**Hand-over after the visit to the rental firm**

They hire machines by the week to substations and tank farms, and want a wheeled inspection robot with a camera mast. It drives a stored route, stops, and reads gauges and hot spots with a zoom and a thermal camera. Hirers are not trained staff: units get kicked, hosed, leaned on and driven into kerbs. The depot wants to swap a battery, a wheel or a camera itself with hand tools.

- 120 units a year. Build cost up to €25,000 each; tooling up to €30,000 in all.
- Up to 1,200 mm long, 1,000 mm wide (site gates) and 1,650 mm high (their vans), cameras in any position. Up to 120 kg, for the van's ramp.
- Lenses at least 1,200 mm up when level, to see over pipe racks. The view turns all round without unwinding, and from straight down to straight up.
- At least 1.4 m/s on the flat, 15° ramps, 90 mm clear under the body and drives. It must turn round on a walkway.
- 5 hours on a charge. IP55, outdoors all year.
- 5 kg of the hirer's own sensors carried on the chassis.
- It stops before it touches a person standing ahead.
- It survives a 200 N level push on the middle of the camera head from the front, a 500 N off-centre knock at nose or tail, and a 200 N slap on the emergency stop.

It must use their 48 V, 10 A charging docks. The dock's tongue is 20 mm thick and reaches out 110 mm. Its two sprung copper bars, each 20 wide and 10 high, sit 84 mm apart at 225 mm above the ground.

Our shop cuts, folds, welds, machines, paints and assembles. Regular suppliers cover forging, casting, moulding, extrusion, spinning, gears, heat treatment, printing, rubber and circuit boards.

The designer's answer:

**What the site asks of it**

I budget 90 kg; adding up the pieces gives an estimate of about 104 kg, so I size for 109 kg with the hirer's sensors, or 1,069 N. A 15° ramp then takes 1,069 × sin 15° × 0.15 m / 4 = 10.4 N m at each wheel of 300 mm. The push on the head acts about 1,360 mm up, so tipping matters as much as strength.

**Turning on a walkway**

Steered front wheels scrub less, but need linkages that kerbs bend, and they can't turn on the spot. I choose four driven wheels that steer by skidding, with a 630 mm wheelbase inside a 745 mm track. With friction of 0.8, a spot turn asks at most 0.8 × 1,069 × 0.315 / (4 × 0.372) = 181 N a wheel, or 27 N m for a few seconds. The pneumatic tyres are the only suspension.

**Motors out of the puddles**

Servos on the axle line would hang under the floor, in spray and within reach of stones. Instead they lie inside a closed steel tub, 271 mm up, and a chain in a milled aluminium case runs 171 mm down at 45° to each axle. The floor stays at 203 mm; the cases are the lowest point, at 102 mm.

A 200 W servo with 20:1 gearbox gives 0.64 × 20 × 19/13 × 0.91 = 17 N m rated and 45 N m peak, against the 10.4 and 27 needed. At 3,000 rpm the robot does 3,000 / 20 × 13/19 × π × 0.3 m = 97 m/min, or 1.6 m/s. The servo's spring-applied brake must hold it on a ramp with 10.4 / (20 × 19/13) = 0.36 N m; its rating is still to be confirmed.

The tyre's middle lies only 25 mm outside the outer 6205 bearing. With the whole weight on one wheel that bearing takes 1,069 × 158/133 = 1.3 kN, against a static rating of 7.8 kN. An 8 mm pad behind each case leads the wheel's moment into deck and floor, past the 2 mm wall.

**A mast that doesn't move**

A telescopic mast would stow lower, but adds sliding seals and a moving cable. The van's height doesn't require it, so the mast is fixed: an 80 × 80 × 3 aluminium tube. The 200 N push puts 200 × 0.967 = 193 N m on its foot, under 10 MPa, where even annealed 6061 yields only at 55. At the deck, 195 N m over 116 mm puts 1.7 kN on a pair of M8 bolts, which pull on two steel angles under the thin deck. Each angle is bent by 0.84 kN × 147 mm = 123 N m, about 140 MPa, and S235 yields at 235.

**Aiming without brakes**

Geared servos would need a brake on each axis to hold a camera still. A stepper, a 2:1 belt and a 40:1 worm lock by themselves, and the same drive is built twice, for pan and tilt: 0.25 × 2 × 40 × 0.35 = 7 N m, which I rate at 6, with 12 N m peak. A 20 m/s gust on one camera pod asks about 9 N × 0.176 m = 1.6 N m at the pan axis. The pods are nearly balanced in tilt; I estimate 0.55 N m.

Two 6907 bearings, 22 mm apart, carry the head. The push loads the upper one with 200 × 112/22 = 1.0 kN, against a static rating above 6 kN. A slip ring makes pan endless; tilt runs to ±90°, with stops at 95°.

**Seeing people and touching things**

A safety laser scanner above the hood looks ahead at over 500 mm, and two ultrasonic sensors under the floor watch below it. From 1.6 m/s, 0.1 s of reaction and braking at 4.9 m/s² take 0.16 + 0.26 = 0.42 m, inside a 0.9 m field. Sensing edges back this up at nose and tail. The tail's hangs low, with its top at 209 mm, so that the dock's tongue passes over it to the contacts.

A 500 N knock near a bumper's end bends the 40 × 10 × 1.5 steel tube over 84.5 mm: 42 N m, about 100 MPa against the same 235.

**Shapes that €30,000 of tooling can pay for**

Steel injection moulds for a 900 mm shell would take the whole tooling sum and more. So:

- **Tub, deck, walls, lids:** laser-cut, tub and lids also folded, with no tooling.
- **Shell:** ABS, vacuum-formed over one tool, with sides leaning 2° so that it releases.
- **Mast covers:** rotomoulded PA6. Such mouldings vary in length, so the lower cover floats on foam cushions and closes the seam.
- **Rims:** two spun aluminium halves each, 2.5 mm thick.
- **Head block:** sand-cast A356. A box of bolted plates would have seams on every edge to seal. Casting asks for 1° of draft, a 4.5 mm wall, and pads that feed the thicker bearing bosses. Both tilt seats are bored in one pass.
- **Pod tubes:** their own 6063 extrusion, sawn to length.
- **Sensor plates and posts:** aluminium plate and hexagon bar, sawn, drilled and tapped.
- **Shafts, hubs, housings:** turned, with mating seats cut in one chucking where they must run true.
- **Chain cases:** milled from plate.
- **Lamp lenses and cups:** printed in PETG.

Servos, chains, worm wheels, bearings, battery, scanner, cameras, computer and safety controller are bought.

**Power and leads**

I allow 190 W on average, so 48 V × 20 Ah = 960 Wh lasts 5.05 hours. A filter fan of 40 m³/h carries off 130 W with about 10 K of warming. Seven sealed glands and two floor grommets pass the leads out of the tub. The mast's lead ends in a 15 mm coupling that passes the pan spindle's 16 mm bore, so the head can be unplugged. The pods' leads run through the hollow tilt shaft, with a loop for the half turn.

**Build order and depot work**

The chassis is welded and coated first. The four drives are built on the bench and bolted on, then bumpers and sensors. Battery and electronics go in through the front hatch. Scanner, mast column, sensor posts, shell, sensor plates and wheels follow, then the mast covers, the head and the pods.

For service, the two sensor plates come off their posts with four screws; a sensor that covers these must come off first. Four more free the shell, which slides up the mast and stands on four props kept inside it. The battery's plug is the first thing under the front lid. The electronics plate must come out before the battery. A wheel comes off with four bolts. A pod needs the head's lid and tilt bridge lifted, its leads unplugged and cut free from two ties, and one set screw taken out.

**Check against the brief**

- **Size:** met. 1,083 long, 869 wide; 1,470 high, or about 1,507 at worst, with the cameras some 65° down.
- **Mass:** about 104 kg by estimate, inside 120 but over my own budget. Larger pack, longer tub, stiffer bars and stronger worm drives must share the 16 kg left; to be added up and weighed.
- **Lens height:** met, 1,344 mm. **View:** met in travel, endless pan and ±90° tilt, but straight down the lenses look onto the robot's own shell. Is that enough for the hirers?
- **Speed and clearance:** met, 1.6 m/s and 102 mm, less about 5 mm of tyre squash: at 0.6 bar, 267 N takes 4,450 mm² of tread.
- **Ramp and spot turn:** torque met, even with 125 kg and a wheelbase 117 mm longer: 27 × 125/109 × 747/630 = 37 N m against 45. Grip and brakes to be tested. With edges across the tyres as well, the turning circle grows to as much as 2 × √(0.62² + 0.43²) = 1.5 m; the width of the hirers' walkways must be checked.
- **Five hours:** not shown. A new, warm battery passes on paper with almost no margin, on 190 W that must still be added up and measured; missed in frost, as the pack ages, or when the hirers' sensors draw their full 24 W: 960 / 214 = 4.5 hours. LiFePO4 cells mustn't be charged below 0 °C, so a 100 W heating film in the pack warms them first on the dock; from −15 to 5 °C that takes 9.8 kg × 1 kJ/kg K × 20 K / 100 W = 33 minutes, before losses. The pack must still grow; how far depends on what frost, age and the sensors take, and it costs mass and room.
- **IP55:** to be tested. How hot the tub gets in summer sun has to be worked out.
- **5 kg of sensors:** space met, strength not shown. There is room on the front lid, between fan and mast, but it lies under the shell. So two plates of 200 × 90 mm with M5 threads stand above the shell, one on each side of the mast, each on two posts that are bolted through the deck to the mast's steel angles. All 5 kg on one plate, thrown sideways at 2 g by a kerb, put 98 × 0.26 / 2 = 13 N m on each post, about 45 MPa. The M8 stud at its foot is weaker and relies on preload to keep that joint shut; its size and tightening must be worked out, and leaning on the plates is to be tested. A sealed socket in the tail gives 24 V, fused at 1 A. Lifting the shell takes four screws more, besides those of any sensor that covers them.
- **Stopping for people:** met by calculation going forward on the flat with the fields on; to be tested on wet ground and down a ramp.
- **200 N push:** mast and pan bearings hold. I estimate that about 215 N lifts the front wheels, so the margin is thin; to be tested. People lean on it, so the rear axles and tail must move back within the 117 mm of length still free; how far has to be worked out, and spot turns will scrub more.
- **500 N knock:** met in the 440 mm bar itself; what carries it isn't worked out. At the end of a bar that crosses the tyres the lever is about 300 mm instead of 84.5, so bars, arms, welds, nose tray and tub floor must be sized for that and tested.
- **Slap on the stop:** a channel behind the tail spreads it; to be tested.
- **Dock:** the contacts match, 84 apart at 225 mm, or about 220 on squashed tyres, where their 24 mm of height still just covers the bars. A tongue centred at 225 clears the tail's edge by only 6 mm before that squash, so docking is to be tested.
- **Depot swaps:** possible with hand tools, but the battery is slow work, under sensor plates, shell, lid and electronics plate; times to be tested.
- **Cost:** not costed, neither build nor tooling; suppliers' prices must be added up against €25,000 and €30,000. Folded sheet, the formed shell, rotomoulded covers, the sand casting and one worm drive design for both axes serve it.

Some weak spots remain open. The nose edge is slim and gives only 6 mm, so with the scanner's field muted the robot may only creep at 0.05 m/s. Even so it touches a person before it stops, so muting must go unless the rental firm allows it; I have yet to ask. The front tyres have no guard of their own. That can't stay either: both edges must reach across the tyres and hang low enough there to meet a foot before the tyre does, yet clear the start of a 15° ramp, on stiffer bars for the 500 N knock, with the drop sensors still seeing past them. The worm drives have no slip clutch: 200 N on one pod puts 35 N m on the pan wheel, which the teeth must bear, and 1.2 kN along the worm, more than makers advise for its small ball bearings; a slip clutch, or stronger teeth and bearings, must go in and be tested.

Larger battery, stronger worm drives, longer wheelbase and wider edges aren't in the model that follows yet. All four hold up its release; without the last two people could be hurt.

design.py (build123d, millimetres) builds the pieces and their assembly, and ends with product, the parts list, where each made piece names the folder of its shop programs. Its other words: bodies: what moves as one, the first standing still; joins: how the copies of a body hold; joints: a tree, each at 0 in the pose drawn; couples: gears, screws, belts and cables; rolls: how it runs on the floor; cables: drawn only; order: each copy with the way it comes from, and how far; show: about six seconds of the product at work; along: threaded on before the wire is fixed; yearly: how many are made in a year; spec: the ratings, loads, sizes and flows of such a product; drives: what moves each axis; tools: tool points with their payload. Part 1 of 6:

FILE: design.py
"""Four-wheeled inspection robot with a hood lidar, a fixed mast and a two-pod pan-tilt head. The nose points to -x, its left side to -y."""

import math
from functools import cache

from build123d import *


# Axes
AXLE_X, AXLE_Z = 315, 150
PAN_X = 180
TILT_X, TILT_Z = 150, 1360

# Threads and clearance holes
PITCH = {3: 0.5, 4: 0.7, 5: 0.8, 6: 1.0, 8: 1.25, 20: 1.5}
CLEAR = {3: 3.4, 4: 4.5, 5: 5.5, 6: 6.6, 8: 9.0}
CLINCH_HOLE = {4: 5.4, 5: 6.4, 6: 8.7}
EDGE = 0.5  # lead-in on turned ends and seats
BREAK = 0.4  # chamfer on cut edges that a hand meets
BOND = 0.1  # glue line
LENS_BOND = 0.2  # glue line between a lens and its moulding
TAPE = 1  # double-sided acrylic foam under tail rail and mast lenses, which heat and damp move against their mouldings
GRIP, JOURNAL_GRIP = 0.02, 0.006  # of a seat on its bearing, N7, and of a ground journal in its bearing, k5
SLIP = 0.02  # play of a ring that slides into place
PIN, PIN_PLAY = (6, 16), 0.05  # ISO 2338, pressed into one piece and free in the other


def polar(r, degrees):
    return r * math.cos(math.radians(degrees)), r * math.sin(math.radians(degrees))


def circle_of(r, count, start=0):
    return [polar(r, start + 360 / count * k) for k in range(count)]


def grid(xs, ys):
    return [(x, y) for x in xs for y in ys]


def both(v, about=0):
    return about - v, about + v


def spread(first, last, count):
    return [(first + last) / 2 + (last - first) / max(count - 1, 1) * (k - (count - 1) / 2) for k in range(count)]


# Chassis: a welded steel tub under a deck with two hatches
STEEL, SKIN = 2, 1.5  # the tub; its deck and end walls
TUB_X, TUB_Y, TUB_Z, DECK_Z = 380, 215, 203, 385
FLOOR_Z, DECK_UNDER, WALL_X = TUB_Z + STEEL, DECK_Z - SKIN, TUB_X - 4
DECK_LIP = 5
FRONT_HATCH, REAR_HATCH = (-262, 80, 182), (284, 352, 150)  # from x, to x, half width
HATCH_R, LID_SCREW_OUT, LID_SCREW_IN, LID_OUT, LID_T = 12, 11, 20, 21, 1.5
LID_FLANGE = 10  # all four edges are turned up, so that a lid doesn't bow between its screws; rain leaves at the open corners
GASKET_T, GASKET_SET, LID_SPACER_D = 6, 4, 10  # foam, free and squeezed down to its spacers
FRONT_LID_SCREWS, REAR_LID_SCREWS = (
    grid(spread(x0 + LID_SCREW_IN, x1 - LID_SCREW_IN, along), both(y + LID_SCREW_OUT)) + grid((x0 - LID_SCREW_OUT, x1 + LID_SCREW_OUT), spread(*both(y - LID_SCREW_IN), across))
    for (x0, x1, y), along, across in ((FRONT_HATCH, 4, 4), (REAR_HATCH, 1, 4)))
RIB, RIB_T, RIB_HOLE = 35, 3, 17
GLAND_D, ANTENNA_D = 20, 12
DECK_GLANDS = {"Mast gland": (PAN_X, -130), "Tail gland": (PAN_X, 130), "Lidar gland": (-330, -115), "Lamp gland": (-330, 115), "Payload gland": (PAN_X, -168)}
NOSE_GLAND, REAR_GLAND = (55, 240), (110, 285)
GLAND_HOLES = {  # in each gland's sealing insert: x, y and diameter, one hole a cable
    "Mast gland": [(-2.7, 0, 5), (2.7, 0, 5), (0, -4.5, 2.5), (0, 4.5, 2.5)],
    "Tail gland": [(0, -3.5, 5), (0, 3.5, 6), (-4.6, -0.5, 3.5), (4.6, -0.5, 3.5)],
    "Lidar gland": [(0, y, 5) for y in both(3)],
    "Lamp gland": [(0, y, 4) for y in both(2.5)],
    "Payload gland": [(0, 0, 4)],
    "Nose gland": [(x, y, 3) for x, y in grid(both(2), both(2))],
    "Rear gland": [(x, 0, 3) for x in (-4, 4, 0)],
}
ANTENNAS = grid([-330], both(178))
VENT, VENT_PORT, VENT_FLANGE, VENT_SCREWS = 104, 88, 3, grid(both(44), both(44))  # air goes in over the computer and out through the floor
FAN_AT, FAN_H, EXIT_AT, EXIT_H = (-156, 0), 42, (295, 0), 16
CARRIER, CARRIER_X, CARRIER_Y, CARRIER_Z, SHELL_BOLT_Y = 25, 362, 308, 345, 293
TRAY_T, TRAY_X, TRAY_Y, TRAY_Z, TRAY_H = 3, -444, 180, 212, 46
TRAY_TOP = TRAY_Z + TRAY_T
LUG, LUG_T, LUG_NOTCH, TOW_EYE = (46, 150, 262), 3, 5, (26, 172, 20)  # behind the rear wall: reach, from y, to y; the eye takes a tow hook or a sling
ARM, ARM_Y, ARM_BOLTS = 25, 103, (-424, -396)
SLEEVE_PLAY = 0.5  # a sleeve sawn 0.3 long still slides into a tube that is 0.2 narrow; the bolt draws the walls onto it
ARM_SLEEVE = (13, ARM - 2 * STEEL - SLEEVE_PLAY)
BUMPER_X, BUMPER_L, BUMPER_Z, BUMPER_H, BUMPER_T, BUMPER_WALL = -550, 440, 229, 40, 10, 1.5
EDGE_DEPTH, EDGE_OUTLET, BUMPER_PLUG_T = 12, (6, 14), 2  # the safety edge, and the rubber sleeve on its lead
TAIL_BAR_X, TAIL_EDGE_DEPTH = 466, 55  # a second bumper hangs under the floor, below the dock's tongue; its edge gives 30 and is then still behind the tyres
# Two ultrasonic sensors under the floor look ahead beneath the bumper, for what is too low for the lidar; their fans span both tracks from 0.65 m on
LOW_X, LOW_Y, LOW_SPLAY, LOW_SENSOR, LOW_EYE, LOW_SCREWS = -352, 28, 8, (50, 22, 26), (18, 14), grid([0], both(17))  # the eye's diameter, and how far it lies under the floor
LOW_LEAD, FLOOR_HOLE = 20, 8  # behind each its lead goes up through the floor
SPEAKER_AT, SPEAKER_SCREWS = (-410, -20), grid([0], both(28))
# A drop sensor at each corner looks down and outward at its tyre's track, half a metre beyond the axle
DROP_X, DROP_Y, DROP_DIP, DROP_SPLAY, DROP_SCREWS, DROP_EYE = (-425, 407), (147, 232), 27, (28, 19), grid(both(15), [0]), 14  # the front ones look under their bumper, the rear ones past its ends
DROP_SENSOR, DROP_BRACKET, DROP_UP, DROP_FOOT_SCREWS = (42, 22, 22), (44, 22, 36), 22, grid([-12], both(12))  # the bracket's width, foot and flange

# Battery and electronics
BATTERY_X, BATTERY = -33, (210, 300, 100)
HANDLE, HANDLE_Y = (90, 20, 14), 55
STRAP_X, STRAP_W, STRAP_FOOT, STRAP_STUD, PAD_H = both(72, BATTERY_X), 30, 180, 168, 5
BATTERY_Z = FLOOR_Z + STEEL
STRAP_Z = BATTERY_Z + BATTERY[2] + PAD_H - 1 + STEEL  # the pads are squeezed by 1
MOUNT_Y, MOUNT_H, PAD_Y = 88, 15, 125
PLATE, PLATE_T, PLATE_RIM = (-232, 72, 172), 3, 10  # under the larger units and the power board the plate is open but for a rim
PLATE_Z = STRAP_Z + MOUNT_H + PLATE_T
UNITS = {  # places, length, width, height, screws
    "Computer": ([FAN_AT], 105, 128, 44, grid(both(40), both(71))),
    "Router": ([(-160, 133)], 100, 66, 30, grid(both(62), [0])),
    "Safety controller": ([(15, 133)], 80, 66, 30, grid(both(47), [0])),
    "Converter": ([(-150, -133)], 120, 66, 32, grid(both(67), [0])),
    "Contactor": (grid([38], both(38)), 44, 44, 42, grid([0], both(29))),
    "Dock diode": ([(-58, -133)], 30, 44, 22, grid([0], both(29))),
    "Main fuse": ([(45, -133)], 30, 44, 26, grid([0], both(29))),
}
SOCKETS = {  # by unit: the way each socket looks, in degrees from +x, and its place along that side
    "Computer": {"supply": (180, 45), "can front": (180, 15), "can rear": (90, -22), "can safety": (90, 22), "net": (180, -15), "io": (180, -45)},
    "Router": {"supply": (-90, 10), "computer": (0, -20), "lidar": (0, 0), "head": (0, 20), "left": (180, 18), "right": (180, -18)},
    "Safety controller": {"board": (-90, -30), "can": (-90, -10), "front": (-90, 10), "coils": (-90, 30), "rear": (0, -20), "tail": (0, 20)},
    "Converter": {"in": (90, -20), "out": (90, 20)},
    "Contactor": {"in": (0, -11), "out": (0, 11), "coil": (180, 0)},
    "Dock diode": {"in": (0, -11), "out": (0, 11)},
    "Main fuse": {"in": (0, -11), "out": (0, 11)},
}
NET_PLUG = 45  # an RJ45 plug with its boot
SOCKET_SIZE, SOCKET_Z = (14, 12, 6), 14
UNIT_FOOT, BOARD_T, PLUG_H, SMALL_PLUG_H = 3, 1.6, 7, 4.5
POWER_BOARD_AT, POWER_BOARD, POWER_BOARD_HOLES, POWER_BOARD_UP = (-55, 0), (70, 140), grid(both(30), both(65)), 10
POWER_PLUGS = dict(zip(("in", "computer", "fan", "io", "router", "lamps", "release", "brakes", "head", "mast", "safety", "payload"), grid([-28], range(-50, 51, 20)) + grid([28], range(-48, 49, 24)) + [(0, -48)]))
DRIVER, DRIVER_Z, DRIVER_HOLES, DRIVER_PLUGS = (170, 100, 34), 312, grid(both(75), both(40)), (55, 30)
DRIVER_STUDS, DRIVER_SCREWS, DRIVER_STUD_OUT = DRIVER_HOLES[::3], DRIVER_HOLES[1:3], 9  # it hangs on its studs while the screws go in
# The pack's one plug stands up through the plate, so that it is the first thing under the front lid, which also keeps it from backing out
BATTERY_PLUG_AT, BATTERY_PLUG, BATTERY_SOCKET, BATTERY_PLUG_PLAY = (4, -120), (36, 52, 44), (20, 16, 4), 4  # the socket's height, depth and wall
BATTERY_LEADS, BATTERY_LEAD_Z, BATTERY_PLUG_GRIP = (16, -16, 0), 37, (12, 40, 10)  # plus, minus, charge
# The plug's minus pole takes one lead, from a busbar beside it on which all returns meet
BUS_BAR, BUS_COLLAR, BUS_STUD, BUS_PITCH = (44, 12, 3), (11, 6), (6, 13), 16  # diameter and height of each collar, and of the stud above it
BUS_AT, BUS_FOOT = (-6.5, -162), (68, 20, 10)
BUS_STUDS, BUS_SEAT = grid((-BUS_PITCH, 0, BUS_PITCH), [0]), BUS_FOOT[2] + BUS_BAR[2] + BUS_COLLAR[1]
BUS_SCREWS, BUS_TAP, BUS_PEGS, BUS_PEG, BUS_PEG_PLAY = grid(both(28), [0]), 8, grid(both(14), [0]), (4, 2.5), 0.3  # two pegs locate its foot in the plate
BUS_NUT, BUS_WASHER = (10, 5.2), (11, 1.5)  # across flats and height; the captive washer's diameter and thickness
RING_LUG_HOLE = 6.4
RING_LUGS = {  # the palm's width and thickness, the reach from the stud, the barrel's diameter and length
    "Main lug": (12, 2, 24, 7.5, 11),
    "Branch lug": (11, 2, 20.5, 6.8, 9),
    "Dock lug": (11, 0.8, 16, 4, 5),
    "Charge lug": (11, 0.8, 16, 3.2, 5),
}
BUS_FORE, BUS_AFT = both(45, -90)  # the lugs point away from the plug, in degrees from +x
BUS_LEADS = [  # each stud takes two lugs back to back, the one with the larger current on the collar
    {"front driver": ("Branch lug", BUS_FORE), "converter": ("Branch lug", BUS_FORE)},
    {"rear driver": ("Branch lug", BUS_AFT), "dock": ("Dock lug", BUS_FORE)},
    {"battery": ("Main lug", BUS_AFT), "socket": ("Charge lug", BUS_AFT)},
]
# The isolator sits in the rear wall, so that no traction lead leaves the tub, and is turned through a window in the shell's tail
ISOLATOR_AT, ISOLATOR, ISOLATOR_FLANGE, ISOLATOR_SCREWS, ISOLATOR_WINDOW = (-150, 310), (66, 62), (80, 8), grid(both(33), both(33)), 80  # the body's diameter and depth
ISOLATOR_KNOB, ISOLATOR_STUDS, ISOLATOR_STUD = (56, 8, 14, 24), both(17), (18, 10)  # the knob's disc and its grip; two M8 studs under boots
CONTACT_BLOCK, CONTACT_Z, CONTACT_Y, CONTACT, CONTACT_PASS = (144, 36, 40), 225, 42, (50, 24, 5), 26
CONTACT_BLOCK_SCREWS, CONTACT_SINK, CONTACT_COUNTERBORE = grid(both(8), [0]), 11, 10
CONTACTS = grid(both(CONTACT_Y), [0])
CONTACT_RING, CONTACT_GROOVE = (28, 1.5), (28, 32.2, 1.1)  # an O-ring round each hole in the wall; it follows the acetal as it shrinks, and keeps the screws loaded
CONTACT_SEAT = CONTACT_BLOCK[2] - 2  # each contact lies in a pocket, which keeps it from turning
TERMINAL_D, TERMINAL_GRIP, TERMINAL_COLLAR, TERMINAL_TAP = 10, 0.08, (14, 9), 13  # contact and lug are screwed to the ends of a brass post, so that no plastic lies in either joint
LUG_RING, LUG_BARREL = (10, 1), (5.5, 8.5, 12)  # the barrel's diameter, distance from the screw and length

# Wheel drives. Heights w run outward from the tub's wall
CASE_SLOPE = 45
CHAIN_PITCH, CHAIN_LINKS, AXLE_TEETH, MOTOR_TEETH, CHAIN_W = 9.525, 52, 19, 13, 27.5  # ISO 606 06B-1
CHAIN_ROLLER, CHAIN_PLATE, TOOTH_W = 6.35, 8.2, 5.3
AXLE_PITCH_R, MOTOR_PITCH_R = (CHAIN_PITCH / 2 / math.sin(math.pi / n) for n in (AXLE_TEETH, MOTOR_TEETH))
CENTRES = 171  # the chain runs in grease; a shoe takes up its slack and 1.5 % of wear
SHOE, SHOE_R, SHOE_BORE, SHOE_PLAY = (30, 14), 40, (8.2, 8), 0.2
SHOE_AT, SHOE_IN, TENSION_L, NIPPLE_AT = 92, 17, 50, 40  # along the case's flank; the shoe's back under it, with a new chain
CASE_R, CASE_ROOM_R, CASE_H, CASE_FLOOR = (48, 58), (43, 53), 36, 7  # radii at the axle and at the motor
CASE_BOSS_D, CASE_BOSS_H, COVER_T = 72, 16, 6
MOUNT_BOLTS, MOUNT_PINS = ([polar(48, a) for a in angles] for angles in ((42, 115, -115, -42), both(78)))
CASE_BOLTS, CASE_PINS = ([(CENTRES + x, y) for x, y in points] for points in (MOUNT_BOLTS, MOUNT_PINS))
COVER_SCREWS = [polar(43, a) for a in (112, 180, -112)] + grid([68], both(44))
COVER_DOWELS, DOWEL, DOWEL_DEPTH, COVER_TAP = [polar(43, 146), (112, -44)], (5, 12), 8, 12
GEARBOX_PILOT, GEARBOX_SCREWS = 40, [(CENTRES + x, y) for x, y in circle_of(26, 4, 45)]  # 60 mm planetary gearbox face
GEARBOX_L, SERVO_L, SERVO = 84, 116, 60
PAD_D, PAD_T, PAD_TONGUE, PAD_FOOT, PAD_BEVEL, PORT_D = 116, 8, (60, 24), 110, 2.5, 80  # tongue and foot lead the wheel's moments into deck and floor, past the thin wall
AXLE_BEARING = (25, 52, 15)  # 6205-2RS
INNER_BEARING_W, OUTER_BEARING_W = CASE_FLOOR - AXLE_BEARING[2], 125
SPROCKET_W, SPROCKET_L = CHAIN_W - TOOTH_W / 2, 25
HOUSING_W, HOUSING_END, HOUSING_SPIGOT, HOUSING_SCREWS, HOUSING_TAP = CASE_H + COVER_T, 152, 46, circle_of(31, 4, 45), 13
HUB_W, HUB_FACE, HUB_END, HUB_D, HUB_PILOT = OUTER_BEARING_W + AXLE_BEARING[2], 173, 182, 84, 40
AXLE_END, AXLE_THREAD, HUB_NUT_H = 195, 20, 10
AXLE_KEY, AXLE_KEYS = (8, 7, 20, 4), (SPROCKET_W + SPROCKET_L / 2, 164)  # DIN 6885: width, height, length, depth in the shaft
WHEEL_BOLTS, RIM_SCREWS = (circle_of(32, 4, a) for a in (22.5, -22.5))  # the screws keep the rim shut when the wheel is off
RIM_NUT_ROOM, VALVE_HOLE, VALVE_Z = 12, 10, 44
BEAD_SEAT, BEAD = 152.4, 47.6  # rim 6 x 3.75 inch: diameter, half width
RIM_T, RIM_WELL, RIM_FLANGE = 2.5, 66, 85
RIM_R = BEAD_SEAT / 2 - RIM_T
OUTER_RIM_H = 29.5
INNER_RIM_H = 2 * BEAD - OUTER_RIM_H
CAP_W, CAP_PLATE, CAP_D, CAP_H = HUB_FACE + 2 * RIM_T, 8, 46, 22
TYRE_R, LUGS, LUG_H, BEAD_GRIP = 150, 20, 7, 0.6
TYRE_W = CAP_W + OUTER_RIM_H - RIM_T - BEAD

SHELL_WALL, SHELL_DRAFT, SHELL_Z = 3, 2, 246
LEAN = math.tan(math.radians(SHELL_DRAFT))
NOSE_X, TAIL_X, SIDE_Y, CREASE_Y, CORNER_X = -478, 421, 328, 218, -407
CROWN_R, CROWN_X, CROWN_Z = 2270, 380, 577
RIDGE_Y, SHOULDER_SLOPE, SHOULDER_R = 216, 0.53, 9
CHANNEL_Y, CHANNEL_DEPTH, CHANNEL_FLARE, CHANNEL_END = 124, 17, 1.05, 310
BRINK_R = (5, 3)  # round the channel and the notch, outside and inside
NOTCH_DEPTH, NOTCH_Z, NOTCH_Y, NOTCH_R, NOTCH_LEAN, NOTCH_FLARE = 13, 353, 104, 20, 0.42, 1.3
HOOD_T, HOOD_BEND, SEAT_BEND, HOOD_END, HOOD_PLAY = 3, 8, 11, 28, 1
ARCH_R, ARCH_Y = 163, 258
LAMP_WINDOW, LAMP_END, LAMP_R, LAMP_T = [(172, 346), (192, 319), (345, 328), (345, 359)], -389, 4.5, 4
LAMP_BOARD, LAMP_BOARD_HOLES, LAMP_Z, LAMP_DEPTH, LAMP_SLOPE = (96, 18), grid(both(43), [0]), 338.5, 15, 3
LAMP_CUP, LAMP_CUP_WALL, LAMP_CUP_HOLE, GROMMET_GRIP = (103, 24.5, 22.5), 2, 8, 0.4  # shuts the board in against the tyre's spray
STRIPE_TOP, STRIPE_FOOT, STRIPE_T = [(-387, 357), (103, 389), (402, 396)], [(-387, 327), (69, 347), (402, 349)], 0.5
FLANK_SEAM = (1.5, 0.8)  # width and depth, under the stripe
PANEL_HOLE, PANEL_Z, STOP_Y, SOCKET_Y, RELEASE_Y, RESET_Y, SUPPLY_Y = 22.3, 470, 0, 95, 160, 225, -95  # 22 mm panel holes in the tail
TAIL_RAIL, RAIL_HOLE, RAIL_TAPE_W = (580, 60, 20), 23, 50  # carries a slap on the stop button into the shell's corners
BRACKET_L, BRACKET_H, BRACKET_IN = 44, 30, 281
PROP_D, PROP_L, PROP_STUD, PROP_FOOT = 10, 500, (6, 10), (6.5, 12)  # a prop at each corner holds the raised shell for service
PROP_Z, PROP_OFF, PROP_CLIP_X = (332, 360), 9, 150  # where they are kept, inside its flanks

# Lidar
LIDAR_X, LIDAR_Z, LIDAR_R, LIDAR_SCREWS = -329, 484, 58, grid(both(27), both(24))
PEDESTAL_H, PEDESTAL_TAIL, PEDESTAL_BORE = 60, (52, 42), 52  # tail: how far behind the axis, radius
PEDESTAL_WALL, PEDESTAL_RIB, PEDESTAL_CORNER = 6, 14, 8.5  # it is hollow but for a rib round each screw
LIDAR_SLEEVE, LIDAR_SLEEVE_GRIP = (5.3, 10, PEDESTAL_H), 0.08  # pressed into the ribs, so that the screws clamp no plastic
STAND_T, STAND_L, STAND_Y, STAND_FOOT, STAND_PORT, STAND_SCREWS = 3, 74, 40, 72, 25, grid(both(24), both(60))

# Mast. Cover rows: height, front, back, half width; the front is a half round
COVER_WALL, COVER_CORNER, COVER_HOLE = 3, 18, 5
LOWER_COVER = [(508, -48, 304, 115), (640, -46, 302, 114), (768, 10, 288, 88)]
UPPER_COVER = [LOWER_COVER[-1], (1162, 32, 287, 77), (1177, 43, 283, 68)]
LAP_H, LAP_IN, LAP_LEDGE, LAP_PLAY = 18, 7.5, 5.5, 0.8
FLOOR_PORT, TOP_PORT = (164, 116), (128, 72)
# The lower cover slides on four sleeves, and foam cushions lift it against the upper one: the seam shuts though the mouldings are 4 long or short
GUIDE, GUIDE_HOLE, GUIDE_WASHER, CUSHION, CUSHION_SET = (4.3, 8, 30), 9, (4.3, 12, 1), (8, 24, 25), 18
SHELF_Z = LOWER_COVER[0][0] - CUSHION_SET
LENS_X, LENS_Z, LENS, LENS_LAP = 197, 954, (272, 34), 5  # the lens lies behind its slot
MAST_BOARD, MAST_BOARD_HOLES, MAST_BOARD_UP, MAST_PLUG = (250, 22), grid(both(110), [0]), 20, -60
COLUMN, COLUMN_T, FLANGE_T = 80, 3, 8
FOOT, FOOT_BOLTS, FOOT_PINS = (140, 160), grid(both(58), both(64)), grid([0], both(70))
# The hirer's sensors stand on a plate at each side of the mast, above the shell, on posts over the deck's ribs
PAYLOAD, PAYLOAD_Y, PAYLOAD_POST, PAYLOAD_STUD, PAYLOAD_HOLE = (200, 90, 5), 168, (14, 205), 12, 28  # the post's width across flats and height, its stud's reach below the deck's top, the hole in the shell
PAYLOAD_POSTS, PAYLOAD_TAPS = grid(both(FOOT_BOLTS[-1][0]), both(PAYLOAD_Y)), grid(spread(-90, 90, 7), both(30))
SHELF, SHELF_T, SHELF_SCREWS = (-135, 85, 84), 4, grid([-120], both(35)) + grid([0], both(70))
SHELF_PLAY = 1  # the hole is so much wider than the tube, which is up to 0.5 over its size; the jig pushes the shelf against the tube's front
TOP_PLATE, TOP_SCREWS, HEAD_BOLTS = (150, 110), grid(both(62), both(46)), grid(both(53), both(25))
MAST_TOP = UPPER_COVER[-1][0] - COVER_WALL
COLUMN_Z = DECK_Z + FLANGE_T
COLUMN_L = MAST_TOP - FLANGE_T - COLUMN_Z
LEAD_HOLE, LEAD_Z, DRAIN_UP = 10, LENS_Z + MAST_PLUG, 10
CABLE_PORT, CABLE_PORT_Z = 25, 450  # the leads go in here, plugs first, from a gland beside the column
COUPLING, COUPLING_Z = (15, 95), 1065  # M12, IEC 61076-2-113: it passes the spindle's bore, and is joined above it

# Neck and pan axis
NECK, NECK_SKIRT, NECK_WALL, NECK_ROOF, NECK_POST = (170, 122, 48), 4, 4, 13, 16
COLLAR_D, COLLAR_H, COLLAR_SINK, COLLAR_SEAT, COLLAR_COUNTERBORE = 136, 16, 7, 7, 11
COLLAR_Z = MAST_TOP + NECK[2] - COLLAR_SINK
HEAD_X, HEAD_Z, HEAD, HEAD_DRAFT, HEAD_WALL = 218, 1233, (306, 168, 237), 1, 4.5
HEAD_BROW, HEAD_EDGE = 14, 4
BASE_T, BASE = 8, (292, 148)
BASE_Z = HEAD_Z + BASE_T
LEDGE_T, FLOOR_HATCH, BLOCK_SCREWS = 6, (196, 136), grid(both(108), both(52))
HEAD_LID, HEAD_LID_T, ROOF_HATCH, HEAD_LID_SCREWS = (258, 148), 4, (232, 124), grid((-100, 0, 100), both(66.5))
LID_CORD, LID_GROOVE, LID_GROOVE_IN = 1.5, (2.1, 1.15), 2.8  # O-ring under the lid; its groove's width and depth, and how far from the edge
PRY_NOTCH = (12, 1.5, 1.2)  # drains the rebate and lets a blade under the lid's rear edge: width, depth under the lid, reach
BREATHER_AT, BREATHER_HOLE, BREATHER, DESICCANT = (70, 45), 6, (19, 0.5), (40, 40, 8)  # the pods breathe through the tilt shaft
BOLT_HATCH, BOLT_HATCH_AT = 12, polar(math.hypot(*HEAD_BOLTS[0]), 50)  # panning brings this hole in the base over each head bolt; the driver passes between the two drives
PAN_BEARING, PAN_SPACER = (35, 55, 10), 12  # 6907-2RS
PAN_LOW = BASE_Z + 2
PAN_HIGH = PAN_LOW + PAN_BEARING[2] + PAN_SPACER
PAN_HOUSING_D, PAN_SPIGOT, PAN_HOUSING_H, PAN_HOUSING_SCREWS, PAN_HOUSING_TAP = 80, 61, 40, circle_of(35.5, 4, 45), 10
SPINDLE_FLANGE, SPINDLE_SCREWS, SPINDLE_BORE, SPINDLE_THREAD = (62, 6), circle_of(25.5, 4, 45), 16, 24

# Worm drive, the same for pan and tilt: the worm lies along x, the wheel toward +y, the stepper toward +z
MODULE, WHEEL_TEETH, WORM_D, WORM_L, PRESSURE_ANGLE = 1.5, 40, 18, 24, 20
WORM_LEAD = math.pi * MODULE
WORM_CENTRES = (WORM_D + WHEEL_TEETH * MODULE) / 2
FLANK_FILM = 0.015  # of grease, between flanks that are pressed together
# The worm's bearing at the motor's end floats toward the wheel, and a ball plunger presses the play out of the mesh, also as it wears: with 18 N both flanks
# bear up to 1.4 N m, and the pods' weight asks 0.55. Above that the bearing sits back on its seat. Pan post and tilt shim set it to the middle of its float.
WORM_FLOAT, PLUNGER, PLUNGER_BALL, PLUNGER_X = 0.2, (5, 12), (3, 0.5), -23.5  # the ball, and how far it stands out as fitted, of 0.9
WHEEL_D, WHEEL_W, WHEEL_HUB, WHEEL_BORE, WHEEL_KEY = 64, 10, (40, 18), 25, (5, 5, 20, 3)  # the shafts are hollow, so their keys are small
WORM_BEARING, WORM_SPAN, WORM_END = (8, 22, 7), 21, 52  # 608-2RS
WORM_SHIM = (15, 21, 0.5)  # DIN 988, picked to take up the worm's end play
YOKE_BACK, YOKE_FRONT, YOKE_H, YOKE_GAP, YOKE_LIP = -24, 14, 32, -12.5, 3
YOKE_X = WORM_SPAN + WORM_BEARING[2]
YOKE_BOLTS, READER_SCREWS = both(14), grid(both(7), [-18])
MOTOR_PLATE_T, MOTOR_PLATE_SCREWS = 4, grid([-18], both(10)) + grid([10.5], both(11.5))
BELT_PITCH, BELT_TEETH, BELT_W, PULLEY_TEETH, BELT_CENTRES = 2, 79, 6, (40, 20), 48.6  # GT2
STEPPER_AT = (-4, math.sqrt(BELT_CENTRES**2 - 4**2))
STEPPER_SCREWS = grid(both(15.5, STEPPER_AT[0]), both(15.5, STEPPER_AT[1]))  # NEMA 17
RING_D, RING_H, RING_GAP = 56, 20, 0.5
PAN_WHEEL_Z = PAN_HIGH + PAN_BEARING[2] + WHEEL_HUB[1] + WHEEL_W / 2
PAN_NUT_Z, PAN_NUT_H = PAN_WHEEL_Z + WHEEL_W / 2 + RING_H, 6
SPINDLE_TOP = PAN_NUT_Z + PAN_NUT_H + 1
POST = (54, 12, PAN_WHEEL_Z + YOKE_H / 2 - BASE_Z)
POST_X = PAN_X + WORM_CENTRES - YOKE_BACK + POST[1] / 2
POST_SCREWS = both(22)
BRIDGE, BRIDGE_Z, BRIDGE_SCREWS, BRIDGE_TAB = (45, 136, 8), 1452, grid(both(15), both(64)), (50, 59, 8)  # carries the tilt drive; the cast tabs under it: width, from y, thickness
TILT_SHIM_T = 0.5  # picked from 0.2 to 0.8, with the lid off and a gauge on the pod
RISER = (BRIDGE[0], 20, BRIDGE_Z - TILT_SHIM_T - TILT_Z - WORM_CENTRES + YOKE_BACK)
SLIP_R, SLIP_Z, SLIP_WEB, SLIP_T, SLIP_SCREWS, SLIP_FOOT_SCREWS = 19, SPINDLE_TOP + 5, 44, 3, circle_of(14.5, 3, -90), grid(both(11), [-58])
HEAD_PLUGS = dict(zip(("slip ring", "pan encoder", "pan", "left pod", "network", "right pod", "tilt", "tilt encoder"), grid([-27], (-36, 0, 36)) + grid([28], (-47, -31, -14, 14, 42))))
HEAD_BOARD_X, HEAD_BOARD, HEAD_BOARD_HOLES, HEAD_BOARD_UP = 297, (70, 116), grid((-30, 12), both(53)), 20
# Two ties hold the pods' leads: one on the front wall keeps their loop from the pan wheel, one on the left wall keeps them from the pan worm's pulley
TIE_BASE, TIE_BAND, TIE_BORE, TIE_OFF = (19, 19, 3), (3.6, 1.2), 9, 8
FRONT_TIE, SIDE_TIE, LOOP_Z = (-42, 1320), (235, 1292), 1382  # y and z; x and z; the top of the loop

# Tilt axis and pods
TILT_WHEEL_Y, TILT_BEARING, TILT_BORE = 42, (20, 42, 12), 12  # 6004-2RS; the bore passes the pods' plugs, of which the widest, a 6-way JST GH, is 8.8 x 5.7
TILT_FACE, TILT_BOSS, TILT_SEAT, TILT_CAP_D, TILT_CAP_T, TILT_CAP_SCREWS = 80, 8, 66, 90, 9, circle_of(39, 4, 45)
FEED_PAD = (20, 3)  # from each bearing boss up to its tab, through which the riser feeds the boss: its face's width, and how much thicker it grows
TILT_SHOULDER = TILT_FACE - TILT_BEARING[2] - 0.15  # end float, so that the caps never pinch the bearings
POD_X, POD_Y, POD, POD_R, POD_WALL, POD_L = 46, 176, 140, 13, 3, 225
POD_BAND, POD_REBATE = (70, 6), (1.2, 10.5)
POD_INNER = POD_Y - POD / 2
TRUNNION_D, TRUNNION_T, TRUNNION_SPIGOT, TRUNNION_SCREWS, TRUNNION_KEY = 70, 14, (30, 3), circle_of(25, 4, 45), (5, 5, 14, 3)
TRUNNION_SLEEVE = (30, POD_INNER - TILT_FACE)  # runs in the cap's lip seal and stops on the bearing, so that bore and keyway open inside the head
STOP_R, STOP_ANGLE, STOP_GROOVE, STOP_PIN_SINK = 29, 95, (6.4, 4.5), 9  # a pin in each trunnion ends the tilt in a groove of the cap
DOG = (4, 3)  # the set screw's point, in a hole of the shaft
FACE_T, BACK_T, POD_GASKET, POD_GASKET_SET, TIE_RODS = 10, 3, 2, 1.3, grid(both(58), both(58))  # the gasket is closed-cell EPDM foam, too soft to bow the back
BACK_NUT_ROOM = 8.5  # a nut on each rod is set to the squeezed gasket's height and locked; the dome nut clamps back and sealing washer on it
SEALING_WASHER = (4.3, 9, 0.8)
WINDOW_Z, BEZEL_D, BEZEL_DEPTH, BEZEL_EYE, GLASS, WINDOW_BORE = -16, 66, 7, 50, (58, 3), 48
SPOTS, SPOT_GLASS, SPOT_DOME, SPOT_RIM, SPOT_BORE, COLLIMATOR = grid(both(30.5), [40]), (33, 3), 4, 4, 28, (27.6, 16)
SPOT_BOARD, SPOT_BOARD_HOLES, SPOT_BOARD_UP, SPOT_PLUG, SPOT_SINK_T = (100, 26), grid([0], both(8)), 10, 14, 3
SLED, SLED_DROP, SLED_SCREWS, CAMERA_SCREWS = (56, 100), 30, grid(both(18), [-59]), (35, 80)


# ---------------------------------------------------------------- drawing aids

UP = (Align.CENTER, Align.CENTER, Align.MIN)
DOWN = (Align.CENTER, Align.CENTER, Align.MAX)
X, Y, Z = Vector(1, 0, 0), Vector(0, 1, 0), Vector(0, 0, 1)


def facing(point, z, x=None):
    """The place at a point with its z axis along z."""
    return Location(Plane(tuple(point), x_dir=x, z_dir=z))


def on_top(points, z=0):
    return [Pos(x, y, z) for x, y in points]


def beneath(points, z=0):
    return [facing((x, y, z), -Z, X) for x, y in points]


def around(points, x=0, y=0):
    return [(x + u, y + v) for u, v in points]


def mitre(a, b, c, d):
    """Corner b of the path a, b, c, with both sides moved d to their left."""
    n1, n2 = (Vector(p[1] - q[1], q[0] - p[0]).normalized() for p, q in ((a, b), (b, c)))
    m = (n1 + n2) * (d / (1 + n1.dot(n2)))
    return b[0] + m.X, b[1] + m.Y


def corners(points):
    return zip(points[-1:] + points[:-1], points, points[1:] + points[:1])


def shrunk(points, d):
    """A counter-clockwise outline with each side moved in by d."""
    return [mitre(a, b, c, d) for a, b, c in corners(points)]


def mirrored(half):
    return half + [(-x, y) for x, y in half[::-1]]


def rounded(points, radii=None):
    """A face through corner points, each rounded with its own radius."""
    edges, ends = [], []
    for (a, b, c), r in zip(corners(points), radii or [0] * len(points)):
        a, b, c = Vector(*a), Vector(*b), Vector(*c)
        u, v = (a - b).normalized(), (c - b).normalized()
        half = math.radians(u.get_angle(v)) / 2
        ends.append((b + u * (r / math.tan(half)), b + v * (r / math.tan(half)), b + (u + v).normalized() * (r / math.sin(half) - r), r) if r else (b, b, b, 0))
    for (p, q, mid, r), (following, *_) in zip(ends, ends[1:] + ends[:1]):
        if r:
            edges.append(Edge.make_three_point_arc(p, mid, q))
        if (following - q).length > 1e-6:
            edges.append(Edge.make_line(q, following))
    return Face(Wire(edges))


def strip(path, t, r):
    """The section of bent sheet: path is one face, the metal lies on its left, r is the inside radius."""
    (x0, y0), (x1, y1), (x2, y2), (x3, y3) = *path[:2], *path[-2:]
    long = [(2 * x0 - x1, 2 * y0 - y1), *path, (2 * x3 - x2, 2 * y3 - y2)]
    far = [mitre(a, b, c, t) for a, b, c in zip(long, long[1:], long[2:])]
    left = [(b[0] - a[0]) * (c[1] - b[1]) > (b[1] - a[1]) * (c[0] - b[0]) for a, b, c in zip(path, path[1:], path[2:])]
    return rounded(path + far[::-1], [0, *(r + t * k for k in left), 0, 0, *(r + t * (not k) for k in left[::-1]), 0])


def teardrop(r1, r2, span, x=0):
    """Two circles a span apart along x, and all between them."""
    a = math.degrees(math.acos((r1 - r2) / span))
    (x1, y1), (x2, y2) = polar(r1, a), polar(r2, a)
    p, q, r, s = (x + x1, y1), (x + x1, -y1), (x + span + x2, -y2), (x + span + x2, y2)
    return Face(Wire([Edge.make_three_point_arc(p, (x - r1, 0), q), Edge.make_line(q, r), Edge.make_three_point_arc(r, (x + span + r2, 0), s), Edge.make_line(s, p)]))


def stepped(z, rows, bore=False, edge=EDGE):
    """(radius, z) along a turned outside or bore from z through rows of (diameter, up to z), with its outer corners broken."""
    out, way = [], -1 if bore else 1
    for k, (d, end) in enumerate(rows):
        first, last = (not 0 <= j < len(rows) or way * (d - rows[j][0]) > 2 * edge for j in (k - 1, k + 1))
        out += [(d / 2 - way * edge, z), (d / 2, z + edge)] if first else [(d / 2, z)]
        out += [(d / 2, end - edge), (d / 2 - way * edge, end)] if last else [(d / 2, end)]
        z = end
    return out


def turned(outside, bore=None):
    """Adds the body of revolution between an outside and a bore."""
    revolve(Plane.XZ * rounded(outside + (bore or [(0, outside[0][1]), (0, outside[-1][1])])[::-1]), Axis.Z)


def rod(places, d, h, mode=Mode.ADD):
    with Locations(*places):
        Cylinder(d / 2, h, align=UP, mode=mode)


def drilled(places, d, depth):
    with Locations(*places):
        Cylinder(d / 2, depth, align=DOWN, mode=Mode.SUBTRACT)


def tapped(places, d, depth):
    """Blind threads, drilled two pitches deeper."""
    drilled(places, d, depth)
    drilled(places, d - PITCH[d], depth + 2 * PITCH[d])


def countersunk(places, d, depth):
    """For ISO 10642 heads."""
    drilled(places, CLEAR[d], depth)
    with Locations(*places):
        Cone(CLEAR[d] / 2, 1.12 * d, 1.12 * d - CLEAR[d] / 2, align=DOWN, mode=Mode.SUBTRACT)


def pierced(points, d):
    with Locations(*points):
        Circle(d / 2, mode=Mode.SUBTRACT)


def hub_keyway(bore, key):
    """How far a hub's keyway reaches from the axis."""
    return bore / 2 + key[1] - key[3] + 0.3


def broached(bore, key, z0, z1):
    with Locations((0, 0, z0)):
        Box(hub_keyway(bore, key), key[0], z1 - z0, align=(Align.MIN, Align.CENTER, Align.MIN), mode=Mode.SUBTRACT)


def key_seat(d, key, z):
    """Where a key lies on a shaft along z: on its +x side."""
    return facing((d / 2 - key[3], 0, z), X, Z)


def keyway(d, key, z):
    with BuildSketch(Plane(key_seat(d, key, z)), mode=Mode.PRIVATE) as slot:
        SlotOverall(key[2], key[0])
    extrude(key_seat(d, key, z) * slot.sketch_local, key[1], mode=Mode.SUBTRACT)


def hatch(opening, more=0):
    x0, x1, y = opening
    return rounded(shrunk([(x0, -y), (x1, -y), (x1, y), (x0, y)], -more), [HATCH_R + more / 2] * 4)


def oblong(w, h, r):
    return rounded([(-w / 2, -h / 2), (w / 2, -h / 2), (w / 2, h / 2), (-w / 2, h / 2)], [r] * 4)


# ---------------------------------------------------------------- standard parts

CAP_HEAD = {3: 5.5, 4: 7, 5: 8.5, 6: 10, 8: 13}
SOCKET = {3: 2.5, 4: 3, 5: 4, 6: 5, 8: 6}
SMALL_SOCKET = {3: 2, 4: 2.5, 5: 3, 6: 4, 8: 5}


def hexagon(z, flats, h, mode=Mode.ADD):
    corner = flats / 2 / math.cos(math.radians(30))
    extrude(Pos(0, 0, z) * rounded(circle_of(corner, 6)), h, dir=Z, mode=mode)


@cache
def make_screw(name):
    """A screw by its standard and size: the bearing face lies on z = 0, the shank points down."""
    kind, size = name.split()
    d, length = map(float, size.lstrip("M").split("x"))
    r, tip = d / 2, min(0.12 * d, 0.6)
    shank = [(0, -length), (r - tip, -length), (r, tip - length)]
    with BuildPart() as screw:
        if kind == "ISO4762":
            head = CAP_HEAD[d] / 2
            revolve(Plane.XZ * rounded(shank + [(r, 0), (head, 0), (head, 0.9 * d), (head - 0.1 * d, d), (0, d)]), Axis.Z)
            hexagon(0.45 * d, SOCKET[d], d, Mode.SUBTRACT)
        elif kind == "ISO7380":
            head = (0.95 if d < 6 else 0.875) * d
            revolve(Plane.XZ * rounded(shank + [(r, 0), (head, 0), (head, 0.08 * d), (0.8 * head, 0.34 * d), (0.48 * head, 0.55 * d), (0, 0.55 * d)]), Axis.Z)
            hexagon(0.2 * d, SMALL_SOCKET[d], d, Mode.SUBTRACT)
        elif kind == "ISO10642":
            revolve(Plane.XZ * rounded(shank + [(r, -0.62 * d), (1.12 * d, 0), (0, 0)]), Axis.Z)
            hexagon(-0.44 * d, SMALL_SOCKET[d], d, Mode.SUBTRACT)
        elif kind == "TAPPING":
            revolve(Plane.XZ * rounded([(0, -length), (0.3, -length), (r, 0.8 * d - length), (r, 0), (2.75, 0), (2.75, 1.4), (1.8, 2.4), (0, 2.4)]), Axis.Z)
        elif kind == "ISO4028":
            revolve(Plane.XZ * rounded([(0, -length), (DOG[0] / 2, -length), (DOG[0] / 2, DOG[1] - length), (r - tip, DOG[1] - length), (r, DOG[1] + tip - length), (r, 0), (0, 0)]), Axis.Z)
            hexagon(-0.6 * d, r, d, Mode.SUBTRACT)
        else:
            revolve(Plane.XZ * rounded(shank + [(r, 0), (0, 0)]), Axis.Z)
            if kind == "ISO4026":
                hexagon(-0.6 * d, r, d, Mode.SUBTRACT)
    return screw.part


@cache
def make_nut(d, flats, h, collar=0, dome=False):
    with BuildPart() as nut:
        hexagon(0, flats, h)
        if collar:
            rod([Pos(0, 0, h)], 0.93 * flats, collar)
        if dome:
            with Locations((0, 0, h + collar)):
                Cone(0.465 * flats, 0.2 * flats, 0.45 * flats, align=UP)
        rod([Pos()], d, h + collar, Mode.SUBTRACT)
    return nut.part


@cache
def make_ring(bore, d, h):
    with BuildPart() as ring:
        Cylinder(d / 2, h, align=UP)
        if bore:
            Cylinder(bore / 2, h, align=UP, mode=Mode.SUBTRACT)
    return ring.part


@cache
def make_pin():
    with BuildPart() as pin:
        turned(stepped(0, [PIN], edge=0.6))
    return pin.part


NIPPLE_D, NIPPLE_DEEP, NIPPLE_AF, NIPPLE_BODY, NIPPLE_HEAD, NIPPLE_L = 6, 5.5, 7, 3, 6.5, 7.5  # DIN 71412 A


@cache
def make_grease_nipple():
    with BuildPart() as nipple:
        Cylinder(NIPPLE_D / 2, NIPPLE_DEEP, align=DOWN)
        chamfer(nipple.edges().group_by(Axis.Z)[0], 0.6)
        with BuildSketch():
            RegularPolygon(NIPPLE_AF / 2, 6, major_radius=False, rotation=30)
        extrude(amount=NIPPLE_BODY)
        turned([(r, NIPPLE_BODY + z) for r, z in ((3, 0), (2.45, 1.4), (2.45, 2.8), (NIPPLE_HEAD / 2, 3.8), (NIPPLE_HEAD / 2, 4.9), (1.6, NIPPLE_L))])
        with Locations((0, 0, NIPPLE_BODY + NIPPLE_L)):
            Cylinder(1, 1, mode=Mode.SUBTRACT)
            with Locations((0, 0, -0.9)):
                Sphere(0.9)  # the ball that closes it
        rod([Pos(0, 0, -NIPPLE_DEEP)], 2.5, NIPPLE_DEEP + NIPPLE_BODY, Mode.SUBTRACT)
    return nipple.part


@cache
def make_clinch_nut(d):
    body, h, shank = {4: (7.9, 2, 0.9), 5: (8.7, 2, 0.9), 6: (11, 4, 0.9)}[d]
    with BuildPart() as nut:
        turned([(CLINCH_HOLE[d] / 2, -shank), (CLINCH_HOLE[d] / 2, 0), (body / 2, 0), (body / 2, h)], [(d / 2, -shank), (d / 2, h)])
    return nut.part


@cache
def make_standoff(h):
    with BuildPart() as standoff:
        hexagon(0, 5.5, h)
        rod([Pos(0, 0, -6)], 3, 6)
        drilled([Pos(0, 0, h)], 3, 7)
    return standoff.part

@cache
def make_bearing_ring(size, outer):
    bore, d, w = size
    split = bore + 0.32 * (d - bore)
    with BuildPart() as ring:
        if outer:
            turned(stepped(0, [(d, w)], edge=0.3), [(split / 2 + 0.2, 0), (split / 2 + 0.2, w)])
        else:
            turned([(split / 2, 0), (split / 2, w)], stepped(0, [(bore, w)], True, 0.3))
    return ring.part


@cache
def make_lip_seal(shaft, d, w=7):
    """DIN 3760 AS, the air side on z = 0."""
    r, h = shaft / 2, (d - shaft) / 2
    case = [(0.93, 0), (1, 0.1), (1, 0.9), (0.93, 1), (0.76, 1), (0.72, 0.28)]
    lips = [(0.3, 0.28), (0.36, 0.88), (0.23, 0.95), (0, 0.72), (0.2, 0.28), (0, 0.1), (0, 0.04), (0.22, 0)]
    with BuildPart() as seal:
        revolve(Plane.XZ * rounded([(r + a * h, b * w) for a, b in case] + [(r + a * w, b * w) for a, b in lips]), Axis.Z)
    return seal.part


@cache
def make_circlip(groove, t, width, inside):
    """DIN 472 in a bore or DIN 471 on a shaft, sprung into its groove."""
    r, way = groove / 2, -1 if inside else 1
    lugs = [polar(r + way * 0.75 * width, -90 + s * math.degrees(1.3 * width / r)) for s in (-1, 1)]
    with BuildPart() as clip:
        with BuildSketch():
            with Locations((0, way * 0.2 * width)):
                Circle(r + way * 0.8 * width)
            if inside:
                Circle(r + width)
                with Locations((0, -0.2 * width)):
                    Circle(r - 0.8 * width, mode=Mode.SUBTRACT)
            with Locations(*lugs):
                Circle(0.62 * width)
            Circle(r, mode=Mode.INTERSECT if inside else Mode.SUBTRACT)
            Rectangle(1.2 * width, 2 * r + 4 * width, align=(Align.CENTER, Align.MAX), mode=Mode.SUBTRACT)
            pierced(lugs, 0.55 * width)
        extrude(amount=t)
    return clip.part


@cache
def make_key(size):
    with BuildPart() as key:
        with BuildSketch():
            SlotOverall(size[2], size[0])
        extrude(amount=size[1])
    return key.part


@cache
def make_gland(name):
    with BuildPart() as gland:
        hexagon(0, 24, 4)
        turned([(GLAND_D / 2, -9), (GLAND_D / 2, 6), (12.5, 6), (12.5, 20), (9, 26)])
        rod([Pos(0, 0, -9)], 14, 23, Mode.SUBTRACT)
        for x, y, d in GLAND_HOLES[name]:
            rod([Pos(x, y)], d, 26, Mode.SUBTRACT)
    return gland.part


def circuit_board(size, holes):
    with BuildPart() as board:
        with BuildSketch():
            RectangleRounded(*size, 2)
            pierced(holes, 3.2)
        extrude(amount=BOARD_T)
    return board.part


# ---------------------------------------------------------------- chassis

MOTOR_X, MOTOR_Z = AXLE_X - polar(CENTRES, CASE_SLOPE)[0], AXLE_Z + polar(CENTRES, CASE_SLOPE)[1]
CORNERS = {"front left": (-1, -1), "front right": (-1, 1), "rear left": (1, -1), "rear right": (1, 1)}
DRIVES = [facing((sx * AXLE_X, sy * TUB_Y, AXLE_Z), Y * sy, (sx * (MOTOR_X - AXLE_X), 0, MOTOR_Z - AXLE_Z)) for sx, sy in CORNERS.values()]
END_WALL = (2 * (TUB_Y - STEEL), DECK_UNDER - FLOOR_Z)
DROPS = [Pos(DROP_X[sx > 0], sy * DROP_Y[sx > 0], FLOOR_Z + LUG_T if sx > 0 else TRAY_TOP) * Rot(0, 0, 90 - 90 * sx + sx * sy * DROP_SPLAY[sx > 0]) for sx, sy in CORNERS.values()]
DROP_FEET = [tuple((at * Pos(*p)).position)[:2] for at in DROPS for p in DROP_FOOT_SCREWS]
LOW_SENSORS = [Pos(LOW_X, s * LOW_Y, TUB_Z) * Rot(0, 0, -s * LOW_SPLAY) * Rot(0, 180, 0) for s in (-1, 1)]  # they look along their x
LOW_LEADS = [at * Pos(-LOW_SENSOR[0] / 2 - LOW_LEAD, 0) for at in LOW_SENSORS]
FLOOR_NUTS = around(VENT_SCREWS, *EXIT_AT) + [tuple((at * Pos(*p)).position)[:2] for at in LOW_SENSORS for p in LOW_SCREWS]
TAIL_BOLTS = grid([TAIL_BAR_X + BUMPER_X - x for x in ARM_BOLTS], both(ARM_Y))


def folded_tub():
    with BuildPart() as tub:
        extrude(Plane.YZ * strip([(-TUB_Y, DECK_UNDER), (-TUB_Y, TUB_Z), (TUB_Y, TUB_Z), (TUB_Y, DECK_UNDER)], STEEL, STEEL), TUB_X, both=True)
        drilled([at * Pos(CENTRES, 0) for at in DRIVES], PORT_D, STEEL)
        drilled([at * Pos(*p) for at in DRIVES for p in CASE_BOLTS], 10, STEEL)
        drilled([at * Pos(*p) for at in DRIVES for p in CASE_PINS], PIN[0] + 2, STEEL)
        drilled(on_top([EXIT_AT], FLOOR_Z), VENT_PORT, STEEL)
        drilled(on_top(FLOOR_NUTS, FLOOR_Z), CLINCH_HOLE[4], STEEL)
        drilled(on_top(TAIL_BOLTS, FLOOR_Z), CLEAR[8], STEEL)
        drilled(LOW_LEADS, FLOOR_HOLE, STEEL)
    return tub.part


@cache
def make_tub():
    """The outer edges of both ends are broken; the inner ones lie at the end walls' welds."""
    with BuildPart() as tub:
        add(folded_tub())
        ends = [edge for end in tub.faces().filter_by(Plane.YZ) for edge in end.edges()]
        chamfer([e for e in ends if e.center().Z < TUB_Z + STEEL - 0.1 or abs(e.center().Y) > TUB_Y - 0.1], BREAK)
    return tub.part


def end_wall(holes):
    """Drawn with y and z of the robot as its x and y."""
    half, top = END_WALL[0] / 2, FLOOR_Z + END_WALL[1]
    with BuildPart() as wall:
        with BuildSketch():
            add(rounded([(-half, FLOOR_Z), (half, FLOOR_Z), (half, top), (-half, top)], [STEEL + 0.3, STEEL + 0.3, 0, 0]))
            pierced(around(DRIVER_HOLES, 0, DRIVER_Z), CLEAR[4])
            for points, d in holes:
                pierced(points, d)
        extrude(amount=SKIN)
    return wall.part


@cache
def make_front_wall():
    return end_wall([([NOSE_GLAND], GLAND_D + 0.3)])


@cache
def make_rear_wall():
    dock = [(grid(both(CONTACT_Y), [CONTACT_Z]), CONTACT_PASS), (around(CONTACT_BLOCK_SCREWS, 0, CONTACT_Z), CLINCH_HOLE[5])]
    isolator = [([ISOLATOR_AT], ISOLATOR[0] + 1), (around(ISOLATOR_SCREWS, *ISOLATOR_AT), CLINCH_HOLE[4])]
    return end_wall([([REAR_GLAND], GLAND_D + 0.3), *dock, *isolator])


PAD_UPRIGHT, PAD_DROP = Rot(0, 0, 90 - CASE_SLOPE), MOTOR_Z - FLOOR_Z


def pad_outline():
    root, tip, reach, foot = PAD_TONGUE[0] / 2, PAD_TONGUE[1] / 2, DECK_UNDER - MOTOR_Z, PAD_FOOT / 2
    start = math.sqrt(PAD_D**2 / 4 - root**2) - 1
    with BuildSketch() as pad:
        Circle(PAD_D / 2)
        add(PAD_UPRIGHT * rounded([(start, -root), (reach, -tip), (reach, tip), (start, root)]))
        add(PAD_UPRIGHT * rounded([(-PAD_DROP, -foot), (0, -foot), (0, foot), (-PAD_DROP, foot)]))
        pierced([(0, 0)], PORT_D)
    return pad.face()


@cache
def make_drive_pad():
    """Its foot is bevelled on both sides, for the weld and for the tub's bend."""
    with BuildPart() as pad:
        extrude(pad_outline(), PAD_T, dir=Z)
        chamfer([e for e in pad.edges().filter_by(GeomType.LINE) if abs(e.length - PAD_FOOT) < 0.01], PAD_BEVEL)
        drilled(on_top(MOUNT_BOLTS, PAD_T), 8, PAD_T)  # M8
        drilled(on_top(MOUNT_PINS, PAD_T), PIN[0] + PIN_PLAY, PAD_T)
    return pad.part


@cache
def make_deck():
    with BuildPart() as deck:
        with BuildSketch():
            RectangleRounded(2 * (TUB_X + DECK_LIP), 2 * (TUB_Y + DECK_LIP), 6)
            add([hatch(FRONT_HATCH), hatch(REAR_HATCH)], mode=Mode.SUBTRACT)
            pierced(FRONT_LID_SCREWS + REAR_LID_SCREWS + around(STAND_SCREWS, LIDAR_X), CLINCH_HOLE[5])
            pierced(around(FOOT_BOLTS + PAYLOAD_POSTS, PAN_X), CLEAR[8])
            pierced(around(FOOT_PINS, PAN_X), PIN[0] + 0.2)
            pierced(DECK_GLANDS.values(), GLAND_D + 0.3)
            pierced(ANTENNAS, ANTENNA_D + 0.3)
        extrude(amount=SKIN)
    return deck.part


RIB_L, RIB_HOLES = END_WALL[0] - 1, grid(both(FOOT_BOLTS[-1][1]) + both(PAYLOAD_Y), [RIB_HOLE])


@cache
def make_deck_rib():
    with BuildPart() as rib:
        with BuildSketch(Plane.YZ):
            Polygon((0, 0), (RIB, 0), (RIB, RIB_T), (RIB_T, RIB_T), (RIB_T, RIB), (0, RIB), align=None)
        extrude(amount=RIB_L / 2, both=True)
        drilled(on_top(RIB_HOLES, RIB_T), CLEAR[8], RIB_T)
    return rib.part


def lid(opening, screws):
    x0, x1, y = opening
    long, wide, corner = (x1 - x0) / 2 + LID_OUT, y + LID_OUT, HATCH_R + LID_OUT / 2
    with BuildPart() as plate:
        extrude(hatch(opening, LID_OUT), LID_T, dir=Z)
        for plane, flat, run in ((Plane.XZ, long, wide), (Plane.YZ, wide, long)):
            edge = flat + 2 * LID_T
            extrude(Pos(sum(opening[:2]) / 2, 0) * (plane * strip([(-edge, LID_FLANGE), (-edge, 0), (edge, 0), (edge, LID_FLANGE)], LID_T, LID_T)), run - corner, both=True)
        drilled(on_top(screws, LID_T), CLEAR[5], LID_T)
    return plate.part


def lid_gasket(opening, screws):
    with BuildPart() as gasket:
        with BuildSketch():
            add(hatch(opening, LID_OUT))
            add(hatch(opening, 1), mode=Mode.SUBTRACT)
            pierced(screws, LID_SPACER_D)
        extrude(amount=GASKET_T)
    return gasket.part


@cache
def make_front_lid():
    with BuildPart() as plate:
        add(lid(FRONT_HATCH, FRONT_LID_SCREWS))
        drilled(on_top([FAN_AT], LID_T), VENT_PORT, LID_T)
        drilled(on_top(around(VENT_SCREWS, *FAN_AT), LID_T), CLINCH_HOLE[4], LID_T)
    return plate.part


@cache
def make_rear_lid():
    return lid(REAR_HATCH, REAR_LID_SCREWS)


@cache
def make_front_gasket():
    return lid_gasket(FRONT_HATCH, FRONT_LID_SCREWS)
